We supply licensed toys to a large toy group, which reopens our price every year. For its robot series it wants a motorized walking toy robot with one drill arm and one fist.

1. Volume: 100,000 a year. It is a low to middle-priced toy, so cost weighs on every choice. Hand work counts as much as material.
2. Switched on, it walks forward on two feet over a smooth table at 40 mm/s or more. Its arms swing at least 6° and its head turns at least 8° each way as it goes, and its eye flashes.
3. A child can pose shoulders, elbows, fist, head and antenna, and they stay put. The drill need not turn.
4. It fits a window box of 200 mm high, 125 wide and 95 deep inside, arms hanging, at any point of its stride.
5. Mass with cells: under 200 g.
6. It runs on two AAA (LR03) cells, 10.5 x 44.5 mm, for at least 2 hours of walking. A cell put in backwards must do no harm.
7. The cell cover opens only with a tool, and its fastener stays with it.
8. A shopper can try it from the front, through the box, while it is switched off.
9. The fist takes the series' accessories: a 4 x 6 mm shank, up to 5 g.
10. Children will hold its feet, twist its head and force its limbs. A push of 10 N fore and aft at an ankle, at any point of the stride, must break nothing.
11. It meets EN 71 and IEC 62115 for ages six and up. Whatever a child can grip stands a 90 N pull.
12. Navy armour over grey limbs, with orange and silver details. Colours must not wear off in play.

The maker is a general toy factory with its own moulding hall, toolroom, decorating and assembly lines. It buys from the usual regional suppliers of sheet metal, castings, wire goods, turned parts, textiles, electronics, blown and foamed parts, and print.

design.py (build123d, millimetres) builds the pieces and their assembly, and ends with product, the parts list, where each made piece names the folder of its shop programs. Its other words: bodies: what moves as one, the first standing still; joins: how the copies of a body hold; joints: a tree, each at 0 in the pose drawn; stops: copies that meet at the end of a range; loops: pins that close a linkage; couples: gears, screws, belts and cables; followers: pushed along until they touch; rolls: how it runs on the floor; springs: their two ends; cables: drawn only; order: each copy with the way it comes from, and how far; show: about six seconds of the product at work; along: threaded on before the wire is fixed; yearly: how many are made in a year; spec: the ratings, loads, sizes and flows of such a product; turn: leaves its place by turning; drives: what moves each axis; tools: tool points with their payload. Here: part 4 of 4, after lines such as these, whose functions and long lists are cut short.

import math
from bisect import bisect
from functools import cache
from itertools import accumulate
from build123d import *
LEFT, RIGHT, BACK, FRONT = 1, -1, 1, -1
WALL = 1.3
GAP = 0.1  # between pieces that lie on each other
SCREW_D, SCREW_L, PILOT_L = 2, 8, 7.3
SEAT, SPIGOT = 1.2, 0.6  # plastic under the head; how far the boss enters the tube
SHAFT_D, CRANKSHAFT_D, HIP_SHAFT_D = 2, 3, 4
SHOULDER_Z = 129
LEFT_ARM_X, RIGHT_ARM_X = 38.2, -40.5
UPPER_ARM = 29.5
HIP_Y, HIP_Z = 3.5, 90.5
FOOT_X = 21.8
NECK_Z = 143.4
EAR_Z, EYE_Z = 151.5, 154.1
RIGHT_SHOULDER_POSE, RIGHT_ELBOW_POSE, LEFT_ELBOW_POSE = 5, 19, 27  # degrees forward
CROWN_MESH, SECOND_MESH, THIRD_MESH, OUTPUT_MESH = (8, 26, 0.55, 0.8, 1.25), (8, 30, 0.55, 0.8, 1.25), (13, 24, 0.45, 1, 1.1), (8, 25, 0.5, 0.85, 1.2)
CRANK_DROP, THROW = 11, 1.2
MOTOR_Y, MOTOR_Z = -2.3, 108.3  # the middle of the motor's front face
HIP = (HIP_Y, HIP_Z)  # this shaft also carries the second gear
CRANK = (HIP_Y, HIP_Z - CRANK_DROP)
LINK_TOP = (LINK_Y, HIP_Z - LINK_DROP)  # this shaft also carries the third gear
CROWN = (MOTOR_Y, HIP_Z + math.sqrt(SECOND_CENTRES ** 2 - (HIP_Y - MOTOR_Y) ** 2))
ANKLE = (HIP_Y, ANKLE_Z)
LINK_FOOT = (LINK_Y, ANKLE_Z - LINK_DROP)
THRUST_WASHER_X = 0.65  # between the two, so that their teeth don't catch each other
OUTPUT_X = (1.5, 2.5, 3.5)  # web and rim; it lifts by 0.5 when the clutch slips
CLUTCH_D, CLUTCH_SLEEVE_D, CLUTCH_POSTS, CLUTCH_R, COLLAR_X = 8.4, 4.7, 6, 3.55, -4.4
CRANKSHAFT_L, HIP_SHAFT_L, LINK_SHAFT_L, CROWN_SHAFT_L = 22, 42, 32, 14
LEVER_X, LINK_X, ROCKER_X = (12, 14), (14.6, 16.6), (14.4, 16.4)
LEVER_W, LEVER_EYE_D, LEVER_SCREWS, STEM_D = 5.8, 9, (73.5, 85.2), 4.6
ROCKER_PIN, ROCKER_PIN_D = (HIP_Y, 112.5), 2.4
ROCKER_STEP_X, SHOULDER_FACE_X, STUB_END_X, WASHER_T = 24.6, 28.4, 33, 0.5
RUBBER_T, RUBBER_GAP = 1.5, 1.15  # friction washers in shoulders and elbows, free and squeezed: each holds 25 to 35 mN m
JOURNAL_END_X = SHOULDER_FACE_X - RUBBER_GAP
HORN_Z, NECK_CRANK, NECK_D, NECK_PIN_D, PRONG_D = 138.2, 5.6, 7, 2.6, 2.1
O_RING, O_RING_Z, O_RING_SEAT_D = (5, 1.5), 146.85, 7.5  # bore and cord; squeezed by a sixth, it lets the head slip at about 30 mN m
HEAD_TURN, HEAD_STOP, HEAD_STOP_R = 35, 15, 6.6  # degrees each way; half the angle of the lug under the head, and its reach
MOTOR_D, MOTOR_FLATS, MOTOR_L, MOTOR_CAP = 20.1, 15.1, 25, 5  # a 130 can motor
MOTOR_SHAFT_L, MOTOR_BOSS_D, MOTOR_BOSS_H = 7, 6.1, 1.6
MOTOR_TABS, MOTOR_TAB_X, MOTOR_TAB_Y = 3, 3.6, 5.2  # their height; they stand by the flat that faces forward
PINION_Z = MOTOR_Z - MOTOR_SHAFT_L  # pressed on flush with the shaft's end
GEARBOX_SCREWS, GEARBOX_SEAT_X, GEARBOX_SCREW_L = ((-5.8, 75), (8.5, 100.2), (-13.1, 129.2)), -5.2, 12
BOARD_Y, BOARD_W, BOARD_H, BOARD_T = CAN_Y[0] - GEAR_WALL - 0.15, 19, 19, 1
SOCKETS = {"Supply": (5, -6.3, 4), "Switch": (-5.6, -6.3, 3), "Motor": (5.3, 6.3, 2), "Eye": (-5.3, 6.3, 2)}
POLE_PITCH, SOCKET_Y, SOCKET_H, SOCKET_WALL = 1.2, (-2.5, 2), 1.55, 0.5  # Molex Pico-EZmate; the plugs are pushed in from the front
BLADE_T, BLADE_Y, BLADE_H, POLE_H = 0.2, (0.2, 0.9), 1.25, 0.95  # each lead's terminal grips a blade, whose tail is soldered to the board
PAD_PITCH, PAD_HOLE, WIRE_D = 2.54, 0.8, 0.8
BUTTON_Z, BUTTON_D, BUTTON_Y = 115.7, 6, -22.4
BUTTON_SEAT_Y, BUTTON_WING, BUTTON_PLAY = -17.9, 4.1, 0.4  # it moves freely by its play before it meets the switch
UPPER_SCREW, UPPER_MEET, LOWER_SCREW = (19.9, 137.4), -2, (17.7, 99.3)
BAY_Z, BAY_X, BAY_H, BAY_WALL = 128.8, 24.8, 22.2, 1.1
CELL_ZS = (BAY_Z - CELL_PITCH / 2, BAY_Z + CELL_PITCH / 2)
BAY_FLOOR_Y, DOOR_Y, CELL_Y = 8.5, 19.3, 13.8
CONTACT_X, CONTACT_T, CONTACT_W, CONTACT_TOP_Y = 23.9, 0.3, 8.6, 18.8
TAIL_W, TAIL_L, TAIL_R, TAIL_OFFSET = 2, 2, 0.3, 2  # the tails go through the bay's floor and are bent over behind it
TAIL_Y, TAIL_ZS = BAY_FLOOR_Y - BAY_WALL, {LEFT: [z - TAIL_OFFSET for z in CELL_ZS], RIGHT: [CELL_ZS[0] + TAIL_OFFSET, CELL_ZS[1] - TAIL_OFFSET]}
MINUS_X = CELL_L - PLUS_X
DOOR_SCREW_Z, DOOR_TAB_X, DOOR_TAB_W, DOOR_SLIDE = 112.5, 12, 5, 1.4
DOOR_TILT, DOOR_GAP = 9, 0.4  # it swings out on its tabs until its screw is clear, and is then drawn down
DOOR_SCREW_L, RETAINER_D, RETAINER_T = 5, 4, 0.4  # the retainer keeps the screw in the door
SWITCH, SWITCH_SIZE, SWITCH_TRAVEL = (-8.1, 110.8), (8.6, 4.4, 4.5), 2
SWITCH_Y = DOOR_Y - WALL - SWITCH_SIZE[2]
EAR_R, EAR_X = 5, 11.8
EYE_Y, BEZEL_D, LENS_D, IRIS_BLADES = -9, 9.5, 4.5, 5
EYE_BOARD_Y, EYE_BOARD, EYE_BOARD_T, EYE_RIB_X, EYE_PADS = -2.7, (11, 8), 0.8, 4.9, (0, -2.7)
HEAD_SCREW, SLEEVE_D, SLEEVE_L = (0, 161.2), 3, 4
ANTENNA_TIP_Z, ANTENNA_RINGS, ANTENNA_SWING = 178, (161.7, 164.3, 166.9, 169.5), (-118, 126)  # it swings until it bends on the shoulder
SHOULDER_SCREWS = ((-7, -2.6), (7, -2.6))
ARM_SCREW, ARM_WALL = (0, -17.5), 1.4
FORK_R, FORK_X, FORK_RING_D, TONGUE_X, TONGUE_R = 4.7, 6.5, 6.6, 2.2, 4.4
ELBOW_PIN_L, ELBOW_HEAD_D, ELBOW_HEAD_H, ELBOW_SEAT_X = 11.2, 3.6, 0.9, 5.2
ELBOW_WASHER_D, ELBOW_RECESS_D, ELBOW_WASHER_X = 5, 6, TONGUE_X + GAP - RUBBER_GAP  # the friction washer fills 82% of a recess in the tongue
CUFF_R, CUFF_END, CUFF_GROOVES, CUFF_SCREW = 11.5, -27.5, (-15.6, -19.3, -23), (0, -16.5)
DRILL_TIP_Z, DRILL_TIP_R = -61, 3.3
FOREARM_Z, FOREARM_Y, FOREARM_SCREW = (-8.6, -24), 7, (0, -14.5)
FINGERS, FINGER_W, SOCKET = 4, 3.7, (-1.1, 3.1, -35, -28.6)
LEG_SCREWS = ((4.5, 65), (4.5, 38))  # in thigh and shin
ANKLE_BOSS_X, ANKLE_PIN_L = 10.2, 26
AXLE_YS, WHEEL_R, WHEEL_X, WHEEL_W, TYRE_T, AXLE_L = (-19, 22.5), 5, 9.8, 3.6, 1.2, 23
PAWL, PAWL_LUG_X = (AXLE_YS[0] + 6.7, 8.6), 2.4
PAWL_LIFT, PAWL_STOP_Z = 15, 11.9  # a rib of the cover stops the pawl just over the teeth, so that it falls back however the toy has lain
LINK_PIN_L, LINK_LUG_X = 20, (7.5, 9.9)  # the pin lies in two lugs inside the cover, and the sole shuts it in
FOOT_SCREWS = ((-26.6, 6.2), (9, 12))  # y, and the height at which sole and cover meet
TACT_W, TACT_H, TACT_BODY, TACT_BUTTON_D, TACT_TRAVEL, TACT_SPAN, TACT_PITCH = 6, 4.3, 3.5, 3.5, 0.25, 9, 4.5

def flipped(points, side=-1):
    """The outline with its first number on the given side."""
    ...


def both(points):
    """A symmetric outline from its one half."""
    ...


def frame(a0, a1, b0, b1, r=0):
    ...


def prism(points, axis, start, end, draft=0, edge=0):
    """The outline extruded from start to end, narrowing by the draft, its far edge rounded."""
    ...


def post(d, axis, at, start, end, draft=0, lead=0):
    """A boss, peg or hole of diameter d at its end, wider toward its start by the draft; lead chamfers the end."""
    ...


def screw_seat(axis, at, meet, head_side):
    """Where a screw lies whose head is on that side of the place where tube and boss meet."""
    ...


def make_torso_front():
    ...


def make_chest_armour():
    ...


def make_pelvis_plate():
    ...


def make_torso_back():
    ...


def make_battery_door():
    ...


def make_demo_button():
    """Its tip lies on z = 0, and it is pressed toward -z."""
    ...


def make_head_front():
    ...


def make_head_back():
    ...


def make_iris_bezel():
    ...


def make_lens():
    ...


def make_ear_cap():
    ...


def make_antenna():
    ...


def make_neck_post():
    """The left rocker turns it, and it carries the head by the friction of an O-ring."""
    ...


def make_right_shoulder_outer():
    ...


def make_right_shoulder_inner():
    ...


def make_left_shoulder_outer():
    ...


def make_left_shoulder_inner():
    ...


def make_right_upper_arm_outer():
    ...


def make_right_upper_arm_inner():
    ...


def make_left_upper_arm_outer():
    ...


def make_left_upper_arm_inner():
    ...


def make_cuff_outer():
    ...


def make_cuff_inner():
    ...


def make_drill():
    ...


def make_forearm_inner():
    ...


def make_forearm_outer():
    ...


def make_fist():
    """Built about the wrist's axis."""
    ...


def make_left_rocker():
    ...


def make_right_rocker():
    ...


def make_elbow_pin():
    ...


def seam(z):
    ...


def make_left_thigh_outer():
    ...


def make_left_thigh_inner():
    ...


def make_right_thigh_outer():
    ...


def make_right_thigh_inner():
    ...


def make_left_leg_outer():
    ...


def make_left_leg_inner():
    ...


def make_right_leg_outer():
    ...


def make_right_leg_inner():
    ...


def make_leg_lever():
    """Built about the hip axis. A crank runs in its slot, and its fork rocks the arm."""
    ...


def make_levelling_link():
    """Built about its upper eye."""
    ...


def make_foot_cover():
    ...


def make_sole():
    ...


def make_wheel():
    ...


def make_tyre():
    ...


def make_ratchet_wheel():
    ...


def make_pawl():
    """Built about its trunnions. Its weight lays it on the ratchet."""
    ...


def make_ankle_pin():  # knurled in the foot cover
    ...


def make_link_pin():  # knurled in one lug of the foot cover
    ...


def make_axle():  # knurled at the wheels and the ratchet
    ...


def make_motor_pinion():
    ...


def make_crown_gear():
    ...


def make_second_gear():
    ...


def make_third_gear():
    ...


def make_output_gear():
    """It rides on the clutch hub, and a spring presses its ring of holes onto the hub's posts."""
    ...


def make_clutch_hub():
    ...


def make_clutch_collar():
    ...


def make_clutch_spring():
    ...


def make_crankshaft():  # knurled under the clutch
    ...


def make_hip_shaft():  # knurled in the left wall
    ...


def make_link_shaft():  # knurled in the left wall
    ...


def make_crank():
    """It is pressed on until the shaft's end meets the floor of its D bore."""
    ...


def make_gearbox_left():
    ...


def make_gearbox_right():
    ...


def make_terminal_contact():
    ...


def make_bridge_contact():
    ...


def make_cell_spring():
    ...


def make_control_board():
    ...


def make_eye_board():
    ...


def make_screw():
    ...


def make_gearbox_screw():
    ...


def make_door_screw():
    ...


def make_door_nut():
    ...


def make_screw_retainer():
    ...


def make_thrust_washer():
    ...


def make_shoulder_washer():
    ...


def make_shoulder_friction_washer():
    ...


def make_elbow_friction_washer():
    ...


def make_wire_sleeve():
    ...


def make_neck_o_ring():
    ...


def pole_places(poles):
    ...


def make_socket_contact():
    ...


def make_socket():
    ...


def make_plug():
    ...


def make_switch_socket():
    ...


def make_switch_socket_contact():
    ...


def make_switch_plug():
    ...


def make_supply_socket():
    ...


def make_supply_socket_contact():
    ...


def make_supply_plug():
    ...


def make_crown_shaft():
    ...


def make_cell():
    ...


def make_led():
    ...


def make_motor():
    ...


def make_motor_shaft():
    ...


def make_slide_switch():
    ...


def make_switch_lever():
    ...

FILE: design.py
def make_tactile_switch():
    side = TACT_W / 2
    leg = ((side - 0.3, 1), (side - 0.3, 1.3), (side + 0.7, 1.3), (side + 0.7, 0.3), (TACT_SPAN / 2, 0.3), (TACT_SPAN / 2, 0), (side + 0.4, 0), (side + 0.4, 1))
    with BuildPart() as body:
        add(prism(frame(-side, side, -side, side), "z", 0, TACT_BODY))
        add(post(TACT_BUTTON_D + 0.2, "z", (0, 0), TACT_BODY - 1.3, TACT_H), mode=Mode.SUBTRACT)
        add([prism(flipped(leg, s), "y", y - 0.35, y + 0.35) for s in (LEFT, RIGHT) for y in (-TACT_PITCH / 2, TACT_PITCH / 2)])
    return body.part


def make_tactile_button():
    with BuildPart() as button:
        add(post(TACT_BUTTON_D, "z", (0, 0), TACT_BODY - 0.8, TACT_H, 0, 0.15))
    return button.part


# ---------------------------------------------------------------- where the pieces stand

SIDES = {LEFT: "left", RIGHT: "right"}
ARM_X = {LEFT: LEFT_ARM_X, RIGHT: RIGHT_ARM_X}
SQUEEZE = (RUBBER_T - RUBBER_GAP) / 2
SHOULDER_POSE, ELBOW_POSE = {LEFT: 0, RIGHT: RIGHT_SHOULDER_POSE}, {LEFT: LEFT_ELBOW_POSE, RIGHT: RIGHT_ELBOW_POSE}


def arm(side):
    return Pos(ARM_X[side], 0, SHOULDER_Z) * Rot(-SHOULDER_POSE[side], 0, 0)


def forearm(side):
    return arm(side) * Pos(0, 0, -UPPER_ARM) * Rot(-ELBOW_POSE[side], 0, 0)


def foot(side):
    return Pos(side * FOOT_X, 0, 0)


def on_axis(at, side=LEFT):
    """For pieces that are built along x; on the right they are turned end for end."""
    return Pos(0, *at) * Rot(0, 0, 0 if side == LEFT else 180)


def along_x(at, x, side=LEFT):
    """For pieces that are built along z."""
    return Pos(x, *at) * Rot(0, 90 * side, 0)


def facing_front(y, z):
    return Pos(0, y, z) * Rot(90, 0, 0)


def in_bay(side, z):
    return Plane((side * (CONTACT_X + CONTACT_T), BAY_FLOOR_Y, z), (0, 1, 0), (-side, 0, 0)).location


motor_seat = Pos(0, MOTOR_Y, MOTOR_Z) * Rot(180, 0, 0)
switch_seat = Pos(SWITCH[0], SWITCH_Y, SWITCH[1]) * Rot(-90, 0, 0)
tact_seat = facing_front(BOARD_Y - BOARD_T, BUTTON_Z)
socket_seats = {name: tact_seat * Pos(x, z) * Rot(0, 0, 180 if z > 0 else 0) for name, (x, z, poles) in SOCKETS.items()}
two_poles = [name for name, (x, z, poles) in SOCKETS.items() if poles == 2]
wheel_seats = [foot(s) * along_x((y, WHEEL_R), w * WHEEL_X, w) for s in SIDES for y in AXLE_YS for w in SIDES]

if __name__ == "__main__":
    screw, ankle_pin, link_pin, washer, cell = make_screw(), make_ankle_pin(), make_link_pin(), make_shoulder_washer(), make_cell()
    lever, link, cover, sole, wheel, tyre, axle = make_leg_lever(), make_levelling_link(), make_foot_cover(), make_sole(), make_wheel(), make_tyre(), make_axle()
    ratchet_wheel, pawl, crank, elbow_pin, terminal, gearbox_screw = make_ratchet_wheel(), make_pawl(), make_crank(), make_elbow_pin(), make_terminal_contact(), make_gearbox_screw()
    shoulder_rubber, elbow_rubber, cell_spring = make_shoulder_friction_washer(), make_elbow_friction_washer(), make_cell_spring()
    socket, blade, plug, switch_blade, supply_blade = make_socket(), make_socket_contact(), make_plug(), make_switch_socket_contact(), make_supply_socket_contact()
    assembly = Compound(children=[
        Location() * make_torso_back(),  # Torso back-1
        Location() * make_torso_front(),  # Torso front-1
        Location() * make_chest_armour(),  # Chest armour-1
        Location() * make_pelvis_plate(),  # Pelvis plate-1
        *[screw_seat("y", at, meet, BACK) * screw for half, meet in ((UPPER_SCREW, UPPER_MEET), (LOWER_SCREW, SPIGOT)) for at in both([half])],  # Torso screw
        facing_front(BUTTON_Y, BUTTON_Z) * make_demo_button(),  # Demo button-1
        Location() * make_battery_door(),  # Battery door-1
        Pos(0, DOOR_Y + WALL, DOOR_SCREW_Z) * Rot(-90, 0, 0) * make_door_screw(),  # Door screw-1
        facing_front(DOOR_Y, DOOR_SCREW_Z) * make_screw_retainer(),  # Screw retainer-1
        facing_front(DOOR_Y - WALL, DOOR_SCREW_Z) * make_door_nut(),  # Door nut-1
        *[in_bay(LEFT, z) * terminal for z in CELL_ZS],  # Terminal contact
        in_bay(RIGHT, BAY_Z) * make_bridge_contact(),  # Bridge contact-1
        *[along_x((CELL_Y, z), -s * CONTACT_X, s) * cell_spring for s, z in zip(SIDES, CELL_ZS)],  # Cell spring
        *[along_x((CELL_Y, z), -s * MINUS_X, s) * cell for s, z in zip(SIDES, CELL_ZS)],  # Cell
        switch_seat * make_slide_switch(),  # Slide switch-1
        switch_seat * make_switch_lever(),  # Switch lever-1
        facing_front(BOARD_Y, BUTTON_Z) * make_control_board(),  # Control board-1
        tact_seat * make_tactile_switch(),  # Tactile switch-1
        tact_seat * make_tactile_button(),  # Tactile button-1
        *[socket_seats[name] * socket for name in two_poles],  # Socket
        *[socket_seats[name] * Pos(x, 0, 0) * blade for name in two_poles for x in pole_places(2)],  # Socket contact
        *[socket_seats[name] * plug for name in two_poles],  # Plug
        socket_seats["Switch"] * make_switch_socket(),  # Switch socket-1
        *[socket_seats["Switch"] * Pos(x, 0, 0) * switch_blade for x in pole_places(3)],  # Switch socket contact
        socket_seats["Switch"] * make_switch_plug(),  # Switch plug-1
        socket_seats["Supply"] * make_supply_socket(),  # Supply socket-1
        *[socket_seats["Supply"] * Pos(x, 0, 0) * supply_blade for x in pole_places(4)],  # Supply socket contact
        socket_seats["Supply"] * make_supply_plug(),  # Supply plug-1
        Location() * make_gearbox_left(),  # Gearbox left-1
        Location() * make_gearbox_right(),  # Gearbox right-1
        *[along_x(at, GEARBOX_SEAT_X, RIGHT) * gearbox_screw for at in GEARBOX_SCREWS],  # Gearbox screw
        motor_seat * make_motor(),  # Motor-1
        motor_seat * make_motor_shaft(),  # Motor shaft-1
        Pos(0, MOTOR_Y, PINION_Z) * Rot(0, 0, 90) * Rot(0, -90, 0) * make_motor_pinion(),  # Motor pinion-1
        along_x(CROWN, -CROWN_SHAFT_L / 2) * make_crown_shaft(),  # Crown shaft-1
        along_x(HIP, -HIP_SHAFT_L / 2) * make_hip_shaft(),  # Hip shaft-1
        along_x(LINK_TOP, -LINK_SHAFT_L / 2) * make_link_shaft(),  # Link shaft-1
        on_axis(CROWN) * make_crown_gear(),  # Crown gear-1
        on_axis(HIP) * make_second_gear(),  # Second gear-1
        on_axis(LINK_TOP) * make_third_gear(),  # Third gear-1
        along_x(LINK_TOP, THRUST_WASHER_X) * make_thrust_washer(),  # Thrust washer-1
        on_axis(CRANK) * make_output_gear(),  # Output gear-1
        on_axis(CRANK) * make_clutch_hub(),  # Clutch hub-1
        along_x(CRANK, COLLAR_X) * make_clutch_spring(),  # Clutch spring-1
        on_axis(CRANK) * make_clutch_collar(),  # Clutch collar-1
        along_x(CRANK, 0) * make_crankshaft(),  # Crankshaft-1
        *[on_axis(CRANK) * Rot(0, turn, 0) * crank for turn in (0, 180)],  # Crank
        Location() * make_head_front(),  # Head front-1
        Location() * make_head_back(),  # Head back-1
        screw_seat("y", HEAD_SCREW, SPIGOT, BACK) * screw,  # Head screw-1
        Location() * make_neck_post(),  # Neck post-1
        Pos(0, 0, O_RING_Z) * make_neck_o_ring(),  # Neck O-ring-1
        Pos(0, 0, NECK_Z - SLEEVE_L / 2) * make_wire_sleeve(),  # Wire sleeve-1
        facing_front(EYE_Y, EYE_Z) * make_iris_bezel(),  # Iris bezel-1
        facing_front(EYE_Y, EYE_Z) * make_lens(),  # Lens-1
        facing_front(EYE_BOARD_Y, EYE_Z) * make_eye_board(),  # Eye board-1
        facing_front(EYE_BOARD_Y - EYE_BOARD_T, EYE_Z) * make_led(),  # Eye LED-1
        Pos(EAR_X + GAP, 0, EAR_Z) * make_antenna(),  # Antenna-1
        Pos(-EAR_X - GAP, 0, EAR_Z) * Rot(0, 0, 180) * make_ear_cap(),  # Ear cap-1
        on_axis((0, SHOULDER_Z)) * make_left_rocker(),  # Left rocker-1
        on_axis((0, SHOULDER_Z), RIGHT) * make_right_rocker(),  # Right rocker-1
        *[along_x((0, SHOULDER_Z), s * (JOURNAL_END_X - SQUEEZE), s) * shoulder_rubber for s in SIDES],  # Shoulder friction washer
        *[along_x((0, SHOULDER_Z), s * STUB_END_X, s) * washer for s in SIDES],  # Shoulder washer
        *[along_x((0, SHOULDER_Z), s * (STUB_END_X + WASHER_T), s) * screw for s in SIDES],  # Hub screw
        arm(LEFT) * make_left_shoulder_outer(),  # Left shoulder outer-1
        arm(LEFT) * make_left_shoulder_inner(),  # Left shoulder inner-1
        arm(RIGHT) * make_right_shoulder_outer(),  # Right shoulder outer-1
        arm(RIGHT) * make_right_shoulder_inner(),  # Right shoulder inner-1
        *[arm(s) * screw_seat("x", at, -s * SPIGOT, -s) * screw for s in SIDES for at in SHOULDER_SCREWS],  # Shoulder screw
        arm(LEFT) * make_left_upper_arm_outer(),  # Left upper arm outer-1
        arm(LEFT) * make_left_upper_arm_inner(),  # Left upper arm inner-1
        arm(RIGHT) * make_right_upper_arm_outer(),  # Right upper arm outer-1
        arm(RIGHT) * make_right_upper_arm_inner(),  # Right upper arm inner-1
        *[arm(s) * screw_seat("x", ARM_SCREW, -s * SPIGOT, -s) * screw for s in SIDES],  # Arm screw
        *[arm(s) * along_x((0, -UPPER_ARM), -s * ELBOW_SEAT_X, -s) * elbow_pin for s in SIDES],  # Elbow pin
        *[forearm(s) * along_x((0, 0), -s * (ELBOW_WASHER_X - SQUEEZE), -s) * elbow_rubber for s in SIDES],  # Elbow friction washer
        forearm(LEFT) * make_forearm_outer(),  # Forearm outer-1
        forearm(LEFT) * make_forearm_inner(),  # Forearm inner-1
        forearm(LEFT) * screw_seat("x", FOREARM_SCREW, TONGUE_X - SPIGOT, RIGHT) * screw,  # Forearm screw-1
        forearm(LEFT) * Pos(TONGUE_X, 0, 0) * make_fist(),  # Fist-1
        forearm(RIGHT) * make_cuff_outer(),  # Cuff outer-1
        forearm(RIGHT) * make_cuff_inner(),  # Cuff inner-1
        forearm(RIGHT) * screw_seat("x", CUFF_SCREW, SPIGOT, LEFT) * screw,  # Cuff screw-1
        forearm(RIGHT) * make_drill(),  # Drill-1
        Location() * make_left_thigh_outer(),  # Left thigh outer-1
        Location() * make_left_thigh_inner(),  # Left thigh inner-1
        Location() * make_right_thigh_outer(),  # Right thigh outer-1
        Location() * make_right_thigh_inner(),  # Right thigh inner-1
        Location() * make_left_leg_outer(),  # Left leg outer-1
        Location() * make_left_leg_inner(),  # Left leg inner-1
        Location() * make_right_leg_outer(),  # Right leg outer-1
        Location() * make_right_leg_inner(),  # Right leg inner-1
        *[screw_seat("x", at, s * (seam(at[1]) - SPIGOT), -s) * screw for s in SIDES for at in LEG_SCREWS],  # Leg screw
        *[on_axis(HIP, s) * lever for s in SIDES],  # Leg lever
        *[along_x((HIP_Y, z), s * LEVER_X[0], -s) * screw for s in SIDES for z in LEVER_SCREWS],  # Lever screw
        *[on_axis(LINK_TOP, s) * link for s in SIDES],  # Levelling link
        *[foot(s) * cover for s in SIDES],  # Foot cover
        *[foot(s) * sole for s in SIDES],  # Sole
        *[foot(s) * screw_seat("z", (0, y), meet, -1) * screw for s in SIDES for y, meet in FOOT_SCREWS],  # Foot screw
        *[foot(s) * along_x(ANKLE, -s * ANKLE_PIN_L / 2, s) * ankle_pin for s in SIDES],  # Ankle pin
        *[foot(s) * along_x(LINK_FOOT, -s * LINK_PIN_L / 2, s) * link_pin for s in SIDES],  # Link pin
        *[foot(s) * along_x((y, WHEEL_R), -AXLE_L / 2) * axle for s in SIDES for y in AXLE_YS],  # Axle
        *[seat * wheel for seat in wheel_seats],  # Wheel
        *[seat * tyre for seat in wheel_seats],  # Tyre
        *[foot(s) * on_axis((AXLE_YS[0], WHEEL_R)) * ratchet_wheel for s in SIDES],  # Ratchet wheel
        *[foot(s) * on_axis(PAWL) * pawl for s in SIDES],  # Pawl
    ])


# ---------------------------------------------------------------- the product

NAVY, GREY, ORANGE = "#17152b plastic", "#57505f plastic", "#fa9614 plastic"
LIGHT_GREY, SILVER, BLACK, WHITE = "#8f938f plastic", "#d4d6d8 paint", "black plastic", "white plastic"
ACETAL, STEEL, BRONZE = "acetal (POM)", "cold-heading steel C10C", "phosphor bronze"

MADE = (
    ("ABS", NAVY, "Torso back, Chest armour, Pelvis plate, Battery door, Head front, Head back, Left shoulder outer, Left shoulder inner, Right shoulder outer, Right shoulder inner, "
                  "Forearm outer, Forearm inner, Cuff outer, Cuff inner, Left leg outer, Left leg inner, Right leg outer, Right leg inner"),
    ("ABS", GREY, "Torso front, Left upper arm outer, Left upper arm inner, Right upper arm outer, Right upper arm inner, Foot cover, Sole, "
                  "Left thigh outer, Left thigh inner, Right thigh outer, Right thigh inner"),
    ("ABS", SILVER, "Iris bezel, Demo button"),
    ("ABS", LIGHT_GREY, "Drill"),
    ("ABS", BLACK, "Gearbox left, Gearbox right"),
    ("PC", "clear", "Lens"),
    ("TPE", ORANGE, "Antenna, Ear cap"),
    ("TPE", LIGHT_GREY, "Fist"),
    ("TPE", "black rubber", "Tyre"),
    (ACETAL, WHITE, "Motor pinion, Crown gear, Second gear, Third gear, Output gear, Clutch hub, Clutch collar, Ratchet wheel, Pawl"),
    ("zinc", "zinc", "Crank"),
    (ACETAL, BLACK, "Leg lever, Levelling link, Left rocker, Right rocker, Neck post, Wheel"),
    (STEEL, "nickel", "Axle, Ankle pin, Elbow pin"),
    ("bolt steel 23MnB4", "nickel", "Crankshaft, Hip shaft, Link shaft, Link pin"),
    ("spring steel", "steel", "Clutch spring"),
    ("spring steel", "nickel", "Cell spring"),
    (BRONZE, "nickel", "Terminal contact, Bridge contact"),
    ("FR4", "green", "Control board, Eye board"),
)
MOTOR, SLIDE_SWITCH, TACT_SWITCH = f"small brushed DC motor 130, 3 V, 9000 rpm, shaft {MOTOR_SHAFT_L} long", "slide switch SPDT, 8.6 x 4.4, 2 mm travel, lever 4", "tactile switch 6 x 6 x 4.3, surface mount, 1.6 N"
BOUGHT = {
    **{f"{place} screw": {"bought": f"TAPPING {SCREW_D}x{SCREW_L}"}
       for place in ("Torso", "Head", "Hub", "Shoulder", "Arm", "Forearm", "Cuff", "Leg", "Lever", "Foot")},
    "Gearbox screw": {"bought": f"TAPPING {SCREW_D}x{GEARBOX_SCREW_L}"},
    "Door screw": {"bought": f"ISO7045 M{SCREW_D}x{DOOR_SCREW_L}"},
    "Door nut": {"bought": f"ISO4032 M{SCREW_D}"},
    "Thrust washer": {"bought": "ISO7089 M2"},
    "Shoulder washer": {"bought": "ISO7089 M2.5"},
    "Shoulder friction washer": {"bought": "NBR washer 4.2 x 6.5 x 1.5, 50 Shore A", "material": "rubber", "finish": "black rubber", "grams": 0.035},
    "Elbow friction washer": {"bought": "NBR washer 2.2 x 5 x 1.5, 50 Shore A", "material": "rubber", "finish": "black rubber", "grams": 0.03},
    "Wire sleeve": {"bought": f"silicone sleeve {SLEEVE_D} x 0.5, {SLEEVE_L} long", "material": "silicone", "finish": "black rubber", "grams": 0.02},
    "Neck O-ring": {"bought": f"ORING {O_RING[0]}x{O_RING[1]}"},
    **{name: {"bought": f"Molex Pico-EZmate {part}, {poles} poles, 2.5 A", "material": "pa6", "finish": finish, "grams": 0.015 * poles}
       for name, part, poles, finish in (("Socket", "header 78171", 2, BLACK), ("Plug", "plug 78172", 2, WHITE),
                                         ("Switch socket", "header 78171", 3, BLACK), ("Switch plug", "plug 78172", 3, WHITE),
                                         ("Supply socket", "header 78171", 4, BLACK), ("Supply plug", "plug 78172", 4, WHITE))},
    "Crown shaft": {"bought": f"ISO2338 {SHAFT_D}x{CROWN_SHAFT_L}"},
    "Screw retainer": {"bought": "nylon retaining washer M2, 4 x 0.4", "material": "pa6", "finish": WHITE, "grams": 0.004},
    "Cell": {"bought": "CELL AAA", "grams": 11.5},
    "Eye LED": {"bought": "LED 3", "finish": "#e02010 plastic"},  # red, self-flashing
    "Motor": {"bought": MOTOR, "material": "steel", "finish": "zinc steel", "grams": 16.6},
    "Motor shaft": {"bought": MOTOR, "material": "steel", "finish": "steel", "grams": 0.27},
    "Slide switch": {"bought": SLIDE_SWITCH, "material": "zinc steel", "finish": "zinc steel", "grams": 0.37},
    "Switch lever": {"bought": SLIDE_SWITCH, "material": "pom", "finish": BLACK, "grams": 0.04},
    "Tactile switch": {"bought": TACT_SWITCH, "material": "pa6", "finish": BLACK, "grams": 0.25},
    "Tactile button": {"bought": TACT_SWITCH, "material": "pom", "finish": "grey plastic", "grams": 0.025},
}
BOUGHT |= {f"{name} contact": {"bought": BOUGHT[name]["bought"], "material": BRONZE, "finish": "brass", "grams": 0.001} for name in ("Socket", "Switch socket", "Supply socket")}
pieces = {name: {"folder": name.lower().replace(" ", "_"), "material": material, "finish": finish}
          for material, finish, names in MADE for name in names.split(", ")} | BOUGHT
for name in ("Terminal contact", "Bridge contact"):
    pieces[name]["set"] = True

X, Y, Z = [1, 0, 0], [0, 1, 0], [0, 0, 1]
SWING = math.degrees(math.asin(THROW / CRANK_DROP))
ARM_SWING = SWING * (ROCKER_PIN[1] - HIP_Z) / (SHOULDER_Z - ROCKER_PIN[1]) + 0.6
NECK_SWING = math.degrees(math.asin(math.tan(math.radians(ARM_SWING)) * (HORN_Z - SHOULDER_Z) / NECK_CRANK))


def ratio(mesh):
    return mesh[1] / mesh[0]


def copies(name, *numbers):
    return [f"{name}-{n}" for n in numbers]


def one_each(names):
    return [f"{name}-1" for name in names.split(", ")]


def way(axis, sign):
    return [sign * a for a in axis]


def point(place, *at):
    return [round(a, 3) for a in (place * Pos(*at)).position]


def down(place):
    return [round(-a, 6) for a in Plane(place).z_dir]


def hinge(name, on, moves, at, axis=X, **more):
    return {"name": name, "type": "hinge", "on": on, "moves": moves, "at": list(at), "axis": axis, **more}


def put(names, come_from, travel=30, **more):
    return {"put": [names] if isinstance(names, str) else names, "from": come_from, "travel": travel, **more}


def group(name, first, *steps):
    return {"group": name, "steps": [{"put": [first] if isinstance(first, str) else first}, *steps]}


bodies = {
    "torso": [],
    "rotor": one_each("Motor shaft, Motor pinion"),
    "crown gear": ["Crown gear-1"], "second gear": ["Second gear-1"],
    "third gear": one_each("Third gear, Thrust washer"),  # the washer is free on the shaft and is only dragged round
    # The output gear turns with the crankshaft until the clutch slips; then it lifts off the hub's posts and runs on
    "crankshaft": one_each("Crankshaft, Output gear, Clutch hub, Clutch spring, Clutch collar") + copies("Crank", 1, 2),
    "neck post": one_each("Neck post, Wire sleeve, Neck O-ring"),
    "head": one_each("Head front, Head back, Head screw, Iris bezel, Lens, Eye board, Eye LED, Ear cap"),
    "antenna": ["Antenna-1"],
    "left forearm": one_each("Forearm outer, Forearm inner, Forearm screw, Elbow friction washer"),
    "fist": ["Fist-1"],
    "right forearm": one_each("Cuff outer, Cuff inner, Cuff screw, Drill") + ["Elbow friction washer-2"],
    "demo button": ["Demo button-1"], "tactile button": ["Tactile button-1"],
    "switch lever": ["Switch lever-1"],
}
joints = [
    hinge("crank", "torso", "crankshaft", (0, *CRANK)),
    hinge("third gear", "torso", "third gear", (0, *LINK_TOP)),
    hinge("second gear", "torso", "second gear", (0, *HIP)),
    hinge("crown gear", "torso", "crown gear", (0, *CROWN)),
    hinge("motor", "torso", "rotor", (0, MOTOR_Y, MOTOR_Z), Z),
    hinge("neck", "torso", "neck post", (0, 0, NECK_Z), Z, range=[-NECK_SWING, NECK_SWING]),
    hinge("head", "neck post", "head", (0, 0, O_RING_Z), Z, range=[-HEAD_TURN, HEAD_TURN], holds_by=["Neck O-ring-1", "Head back-1"]),
    hinge("antenna", "head", "antenna", (EAR_X, 0, EAR_Z), range=list(ANTENNA_SWING), holds_by=["Antenna-1", "Head front-1"]),
    {"name": "demo", "type": "slide", "on": "torso", "moves": "demo button", "at": [0, BUTTON_Y, BUTTON_Z], "axis": Y, "range": [0, BUTTON_PLAY + TACT_TRAVEL]},
    {"name": "demo switch", "type": "slide", "on": "torso", "moves": "tactile button",
     "at": point(tact_seat, 0, 0, TACT_H), "axis": Y, "range": [0, TACT_TRAVEL]},
    {"name": "switch", "type": "slide", "on": "torso", "moves": "switch lever", "at": [SWITCH[0], DOOR_Y, SWITCH[1]], "axis": X, "range": [0, SWITCH_TRAVEL]},
]
sockets, plugs = ([*copies(name, 1, 2), f"Switch {name.lower()}-1", f"Supply {name.lower()}-1"] for name in ("Socket", "Plug"))  # motor, eye, switch, cells
blades = [*copies("Socket contact", 1, 2, 3, 4), *copies("Switch socket contact", 1, 2, 3), *copies("Supply socket contact", 1, 2, 3, 4)]
joins = [
    ["Chest armour-1", "Torso front-1", "glue"], ["Pelvis plate-1", "Torso front-1", "glue"], ["Iris bezel-1", "Head front-1", "glue"],
    ["Door nut-1", "Torso back-1", "press"], ["Slide switch-1", "Torso back-1", "press"],
    *([contact, "Torso back-1", "stake"] for contact in (*copies("Terminal contact", 1, 2), "Bridge contact-1")),
    *(join for socket, plug in zip(sockets, plugs) for join in ([socket, "Control board-1", "solder"], [plug, socket, "press"])),
    *([blade, "Control board-1", "solder"] for blade in blades),
    ["Cell spring-1", "Bridge contact-1", "solder"], ["Cell spring-2", "Terminal contact-2", "solder"],
    ["Tactile switch-1", "Control board-1", "solder"], ["Eye LED-1", "Eye board-1", "solder"], ["Motor pinion-1", "Motor shaft-1", "press"],
    *([shaft, half, "press"] for shaft in one_each("Hip shaft, Link shaft") for half in one_each("Gearbox left, Gearbox right")),
    *([hub, "Crankshaft-1", "press"] for hub in (*copies("Crank", 1, 2), "Clutch hub-1", "Clutch collar-1")),
    ["Ear cap-1", "Head front-1", "clamp"],  # between the head's two shells
    ["Wire sleeve-1", "Neck post-1", "clamp"],  # no screw closes on it: the channel is narrower than the soft sleeve
]
stops = [{"joint": "head", "at": -side * HEAD_TURN, "between": [f"Head {half}-1", f"Torso {half}-1"]} for side, half in ((FRONT, "front"), (BACK, "back"))]
loops, wheels, limb_steps = [], [], []
followers = [{"joint": "neck", "between": ["Neck post-1", "Left rocker-1"], "pushed": True},
             {"joint": "demo switch", "between": ["Tactile button-1", "Demo button-1"], "toward": -1}]

for n, (s, side) in enumerate(SIDES.items(), 1):
    Side, out, inward, pair = side.title(), way(X, s), way(X, -s), (2 * n - 1, 2 * n)
    leg, thigh, shoulder, upper_arm = ([f"{Side} {part} {half}-1" for half in ("outer", "inner")] for part in ("leg", "thigh", "shoulder", "upper arm"))
    lower_arm = one_each("Forearm outer, Forearm inner, Fist, Forearm screw" if s == LEFT else "Cuff outer, Cuff inner, Drill, Cuff screw")
    tongue_half = lower_arm[1 if s == LEFT else 0]
    bodies |= {
        f"{side} leg": [*leg, *thigh, f"Leg lever-{n}", *copies("Leg screw", *pair), *copies("Lever screw", *pair)],
        f"{side} link": [f"Levelling link-{n}"],
        f"{side} foot": [f"Foot cover-{n}", f"Sole-{n}", f"Ankle pin-{n}", f"Link pin-{n}", *copies("Foot screw", *pair)],
        f"{side} pawl": [f"Pawl-{n}"],
        f"{side} rocker": [f"{Side} rocker-1", f"Shoulder friction washer-{n}", f"Shoulder washer-{n}", f"Hub screw-{n}"],
        f"{side} arm": [*shoulder, *upper_arm, f"Arm screw-{n}", f"Elbow pin-{n}", *copies("Shoulder screw", *pair)],
    }
    joints += [
        hinge(f"{side} hip", "torso", f"{side} leg", (s * LEVER_X[0], *HIP), range=[-SWING, SWING]),
        hinge(f"{side} ankle", f"{side} leg", f"{side} foot", (s * FOOT_X, *ANKLE), range=[-SWING, SWING]),
        hinge(f"{side} link", "torso", f"{side} link", (s * LINK_X[0], *LINK_TOP), range=[-SWING, SWING]),
        hinge(f"{side} pawl", f"{side} foot", f"{side} pawl", (s * FOOT_X, *PAWL), way(X, -1), range=[-2, PAWL_LIFT]),
        hinge(f"{side} rocker", "torso", f"{side} rocker", (s * ROCKER_STEP_X, 0, SHOULDER_Z), range=[-ARM_SWING, ARM_SWING]),
        hinge(f"{side} shoulder", f"{side} rocker", f"{side} arm", (s * SHOULDER_FACE_X, 0, SHOULDER_Z),
              way(X, -1), holds_by=[f"Shoulder friction washer-{n}", shoulder[1]]),
        hinge(f"{side} elbow", f"{side} arm", f"{side} forearm", point(forearm(s), 0, 0, 0), way(X, -1),
              range=[-ELBOW_POSE[s], 90 - ELBOW_POSE[s]], holds_by=[f"Elbow friction washer-{n}", upper_arm[1]]),
    ]
    stops += [{"joint": f"{side} elbow", "at": at, "between": [tongue_half, upper_arm[1 if s == LEFT else 0]]} for at in joints[-1]["range"]]
    stops.append({"joint": f"{side} pawl", "at": PAWL_LIFT, "between": [f"Pawl-{n}", f"Foot cover-{n}"]})
    loops += [
        {"type": "slot", "between": [f"{side} leg", "crankshaft"], "at": [s * (LEVER_X[0] + 1), HIP_Y, CRANK[1] + s * THROW], "axis": X, "along": Z},
        {"type": "slot", "between": [f"{side} leg", f"{side} rocker"], "at": [s * (LEVER_X[0] + 1), *ROCKER_PIN], "axis": X, "along": Z},
        {"between": [f"{side} link", f"{side} foot"], "at": [s * (LINK_X[0] + 1), *LINK_FOOT], "axis": X},
    ]
    followers.append({"joint": f"{side} pawl", "between": [f"Pawl-{n}", f"Ratchet wheel-{n}"], "toward": -1})
    joins += [*([*halves, "glue"] for halves in zip(thigh, leg)), [f"Ankle pin-{n}", f"Foot cover-{n}", "press"], [f"Link pin-{n}", f"Foot cover-{n}", "press"],
              [f"Elbow pin-{n}", upper_arm[0], "press"], [f"Ratchet wheel-{n}", f"Axle-{pair[0]}", "press"]]
    for k, end, y in zip(pair, ("front", "rear"), AXLE_YS):
        name, ratchet = f"{side} {end} wheels", [f"Ratchet wheel-{n}"] if end == "front" else []
        bodies[name] = [f"Axle-{k}", *ratchet, *copies("Wheel", 2 * k - 1, 2 * k), *copies("Tyre", 2 * k - 1, 2 * k)]
        joints.append(hinge(name, f"{side} foot", name, (s * FOOT_X, y, WHEEL_R)))
        wheels.append([name, f"Tyre-{2 * k}"])
        joins += [join for w in (2 * k - 1, 2 * k) for join in ([f"Wheel-{w}", f"Axle-{k}", "press"], [f"Tyre-{w}", f"Wheel-{w}", "press"])]
        limb_steps.append(group(name, f"Axle-{k}", *(put(r, X) for r in ratchet),
                                *(put(f"{part}-{w}", way(X, end_of)) for w, end_of in zip((2 * k - 1, 2 * k), SIDES) for part in ("Wheel", "Tyre"))))
    limb_steps += [
        group(f"{side} foot cover", f"Foot cover-{n}", put(f"Levelling link-{n}", Z), put([f"Link pin-{n}", f"Ankle pin-{n}"], out, 40)),
        group(f"{side} foot", f"Sole-{n}", put(f"@{side} front wheels", Z), put(f"@{side} rear wheels", Z),
              put(f"Pawl-{n}", Z), put(f"@{side} foot cover", Z), put(copies("Foot screw", *pair), way(Z, -1))),
        group(f"{side} inner leg", leg[1], put(thigh[1], out)),
        group(f"{side} leg", leg[0], put(thigh[0], inward), put(f"@{side} foot", inward, 50), put(f"Leg lever-{n}", inward),
              put(copies("Lever screw", *pair), inward), put(f"@{side} inner leg", inward, 40), put(copies("Leg screw", *pair), inward)),
        group(f"{side} forearm", lower_arm[0], put(lower_arm[2], inward), put(lower_arm[1], inward), put(lower_arm[3], inward)),
        group(f"{side} upper arm", upper_arm[0], put(f"@{side} forearm", down(forearm(s))),
              *(put(name, inward) for name in (f"Elbow friction washer-{n}", upper_arm[1], f"Elbow pin-{n}", f"Arm screw-{n}"))),
        group(f"{side} arm", f"{Side} rocker-1", put(f"Shoulder friction washer-{n}", out), put(shoulder[1], out),
              put(f"Shoulder washer-{n}", out), put(f"Hub screw-{n}", out), put(f"@{side} upper arm", out, 40), put(shoulder[0], out),
              put(copies("Shoulder screw", *pair), inward, 40)),
    ]
joints.append(hinge("left wrist", "left forearm", "fist", point(forearm(LEFT), TONGUE_X, 0, FOREARM_Z[1]),
                    down(forearm(LEFT)), holds_by=["Fist-1", "Forearm outer-1"]))


def wire(colour, socket, pole, way_there, *end):
    """From a pole of one of the control board's plugs, through the torso, to its end."""
    x, z, poles = SOCKETS[socket]
    in_plug = [point(socket_seats[socket], pole_places(poles)[pole - 1], y, POLE_H) for y in (BLADE_Y[0], SOCKET_Y[0] + SOCKET_WALL)]
    return {"d": WIRE_D, "finish": f"{colour} plastic",
            "through": [*(["torso", p, way(Z, 1 if z > 0 else -1)] for p in in_plug), *(["torso", list(p)] for p in way_there), *end]}


def over_gearbox(*xs, lift=0):
    """The way from the board's upper plugs, round the gearbox's screw and onto its top."""
    return [(x, y - out * lift, z) for x, (y, z, out) in zip(xs, ((-14.3, 126.2, 0), (-16.1, 128.8, 1), (-14.9, 131.9, 1), (-11.8, 134.9, 0)))]


def round_left_side(k):
    """The way from the cells' plug, outside the lever and under the rocker, to the floor of the bay."""
    return [(6.8 + 0.2 * k, -12.9, 103.9 + 0.5 * k), (10.6, -11.2, 103.4 + 0.5 * k), (13.4 - 0.3 * k, -8.6, 106.6 + 0.4 * k),
            (16 - 0.3 * k, -6.4, 112 + 0.4 * k), (19.6 + 0.5 * k, -2.6, 116.8), (20.8 + 0.9 * k, 2.4, 119 + 0.6 * k)]


TAIL_X, TAB_Y, TAB_Z = CONTACT_X - TAIL_R - TAIL_L / 2, MOTOR_Y - MOTOR_TAB_Y - 0.2, MOTOR_Z + MOTOR_L + MOTOR_TABS - 0.6
EYE_LOOP = ((0.45, 0, 147.6), (0.5, 2, 150.2), (0.8, 5.6, 151.8), (1.4, 6.2, 155), (2.2, 3.6, 156.6), (2.6, 1.2, 154.4), (1.9, -0.2, 152))  # slack for the head's turn
cables = [
    wire("red", "Supply", 3, round_left_side(1), ["torso", [TAIL_X, TAIL_Y - CONTACT_T, TAIL_ZS[LEFT][0]], Y]),
    wire("black", "Supply", 2, (*round_left_side(-1), (20, 5.8, 122), (20.2, 6.3, 127), (21.2, 5.9, 130.6)), ["torso", [TAIL_X, TAIL_Y - CONTACT_T, TAIL_ZS[LEFT][1]], Y]),
    *(wire("yellow", "Switch", 2 + k, ((k - 6.1, -12.9, 104.4), (k * 0.6 - 8.4, -10.8, 102.4), (k * 0.5 - 8.9, -6, 102.2), (k * 0.5 - 8.8, 4, 102.2),
                                       (k * 0.45 - 8.3, 9, 103.4), (pin_x - 0.05 - k * 0.2, 10.7, 107.4)), ["torso", [pin_x, SWITCH_Y - 2.6, SWITCH[1]], Z])
      for k, pin_x in ((-1, SWITCH[0]), (1, SWITCH[0] + SWITCH_TRAVEL))),
    wire("red", "Motor", 1, over_gearbox(5.8, 5.4, 4.6, 3.9), ["torso", [MOTOR_TAB_X, TAB_Y, TAB_Z], Y]),
    wire("black", "Motor", 2, over_gearbox(4.4, 2.4, -0.8, -3.2, lift=1), ["torso", [-MOTOR_TAB_X, TAB_Y, TAB_Z], Y]),
    *(wire(colour, "Eye", pole, (*over_gearbox(k * 0.6 - 5, k * 0.55 - 3.6, k * 0.5 - 1.6, k * 0.45 - 0.2), (k * 0.45, -7.6, 136.6), (k * 0.45, -2.8, 137.6)),
           *(["neck post", [k * 0.42, 0, NECK_Z + z]] for z in (-SLEEVE_L / 2, SLEEVE_L / 2)), *(["head", [k * x, y, z]] for x, y, z in EYE_LOOP),
           ["head", [k * PAD_PITCH / 2, EYE_BOARD_Y, EYE_Z + EYE_PADS[1]], way(Y, -1)])
      for k, pole, colour in ((1, 1, "red"), (-1, 2, "blue"))),
]

product = {
    "name": "Walking toy robot with a drill arm",
    "yearly": 100000,
    "pieces": pieces,
    "bodies": bodies,
    "joins": joins,
    "joints": joints,
    "stops": stops,
    "loops": loops,
    "couples": [
        {"follows": "third gear", "drive": "crank", "ratio": -ratio(OUTPUT_MESH), "between": ["Third gear-1", "Output gear-1"]},
        {"follows": "second gear", "drive": "third gear", "ratio": -ratio(THIRD_MESH), "between": ["Second gear-1", "Third gear-1"]},
        {"follows": "crown gear", "drive": "second gear", "ratio": -ratio(SECOND_MESH), "between": ["Crown gear-1", "Second gear-1"]},
        {"follows": "motor", "drive": "crown gear", "ratio": ratio(CROWN_MESH), "between": ["Motor pinion-1", "Crown gear-1"]},
    ],
    "followers": followers,
    "springs": [
        {"copy": "Clutch spring-1", "from": ["crankshaft", [COLLAR_X, *CRANK]], "to": ["crankshaft", [OUTPUT_X[0], *CRANK]]},
        *({"copy": f"Cell spring-{n}", "from": ["torso", [-s * CONTACT_X, CELL_Y, z]], "to": ["torso", [-s * MINUS_X, CELL_Y, z]]}
          for n, s, z in zip((1, 2), SIDES, CELL_ZS)),
    ],
    "rolls": {"along": way(Y, -1), "wheels": wheels},
    # The crank walks at 114 rpm on about 5 mN m, and gives its rated 22 mN m at 80 rpm; the clutch slips at about 28
    "drives": [{"joint": "crank", "by": ["Motor-1", "Motor shaft-1"], "rated": 0.022, "peak": 0.028, "speed": 680}],
    "tools": [{"on": "Fist-1", "at": point(forearm(LEFT), TONGUE_X, 0, (SOCKET[2] + SOCKET[3]) / 2), "payload_kg": 0.005},
              {"on": "Drill-1", "at": point(forearm(RIGHT), 0, 0, DRILL_TIP_Z), "payload_kg": 0}],
    # One rail, 3 V from two AAA cells in series: up to 0.35 A walking, 1.2 A stalled, behind the resettable fuse F1 (0.5 A). Wires are 28 AWG.
    # Cells to the middle two of J1's four poles. The slide switch (J2, three poles) or the demonstration button (SW1) turns on Q1 (5.7 A), which feeds the motor (J3) and the eye board (J4, 10 mA).
    # Q2 blocks cells that lie the wrong way round. Every lead ends in a plug on the board's front, and is plugged in before the chest goes on.
    # Switching off is the only stop; there is no brake, encoder or sensor.
    "cables": cables,
    "order": [
        group("clutch", "Crankshaft-1", *(put(f"{name}-1", way(X, -1)) for name in ("Clutch hub", "Output gear", "Clutch spring", "Clutch collar"))),
        group("motor", one_each("Motor, Motor shaft"), put("Motor pinion-1", way(Z, -1))),
        group("control board", "Control board-1", put(one_each("Tactile switch, Tactile button"), way(Y, -1)), put(sockets + blades, way(Y, -1))),
        group("eye board", "Eye board-1", put("Eye LED-1", way(Y, -1))),
        group("neck", "Neck post-1", put("Wire sleeve-1", way(Y, -1)), put("Neck O-ring-1", Z)),
        group("head", "Head front-1", put("Lens-1", way(Y, -1)), put("Iris bezel-1", way(Y, -1)),
              *(put(name, Y) for name in ("@eye board", "@neck", one_each("Antenna, Ear cap"), "Head back-1", "Head screw-1"))),
        group("front", "Torso front-1", put("Pelvis plate-1", way(Y, -1)), put("Chest armour-1", way(Y, -1)), put("Demo button-1", Y)),
        group("bridge", "Bridge contact-1", put("Cell spring-1", X)),
        group("minus terminal", "Terminal contact-2", put("Cell spring-2", way(X, -1))),
        group("back", "Torso back-1", put(["Door nut-1"], way(Y, -1)), put(one_each("Slide switch, Switch lever"), way(Y, -1)),
              *(put(name, Y) for name in ("Terminal contact-1", "@minus terminal", "@bridge"))),
        group("door", "Battery door-1", put("Door screw-1", Y), put("Screw retainer-1", way(Y, -1))),
        *limb_steps,
        {"put": ["Gearbox left-1"]},
        put(one_each("Hip shaft, Link shaft, Crown shaft"), way(X, -1), 60),
        *(put(name, way(X, -1), 40) for name in ("Third gear-1", "@clutch", "Thrust washer-1", "Second gear-1",
                "@motor", "Crown gear-1", "@control board", "Gearbox right-1", copies("Gearbox screw", 1, 2, 3))),
        *(put(name, way(X, s), 40) for n, (s, side) in enumerate(SIDES.items(), 1) for name in (f"Crank-{n}", f"@{side} leg", f"@{side} arm")),
        put("@head", Z),
        put("@back", Y, 50),
        put(plugs, way(Y, -1)),
        put("@front", way(Y, -1), 50),
        *(put(name, Y) for name in (copies("Torso screw", 1, 2, 3, 4), "Cell-1", "Cell-2")),
        {"put": ["@door"], "turn": {"at": [0, DOOR_Y - 1, BAY_Z + BAY_H / 2], "axis": X, "angle": DOOR_TILT}, "path": [[0, 0, -DOOR_SLIDE], [0, 20, 0]]},
    ],
    "show": [
        {"move": {"switch": SWITCH_TRAVEL}, "light": True, "seconds": 0.4},
        {"move": {"crank": 1080, "roll": 86}, "seconds": 2, "steady": True},
        {"move": {"right shoulder": 40, "right elbow": 45, "left shoulder": 15, "left elbow": 50, "left wrist": 90, "antenna": 25, "head": 15}, "seconds": 1.2},
        {"move": {"crank": 2160, "roll": 172}, "seconds": 2, "steady": True},
    ],
    "spec": {"size": [110, None, 178], "grams": 150, "volts": 3},
}
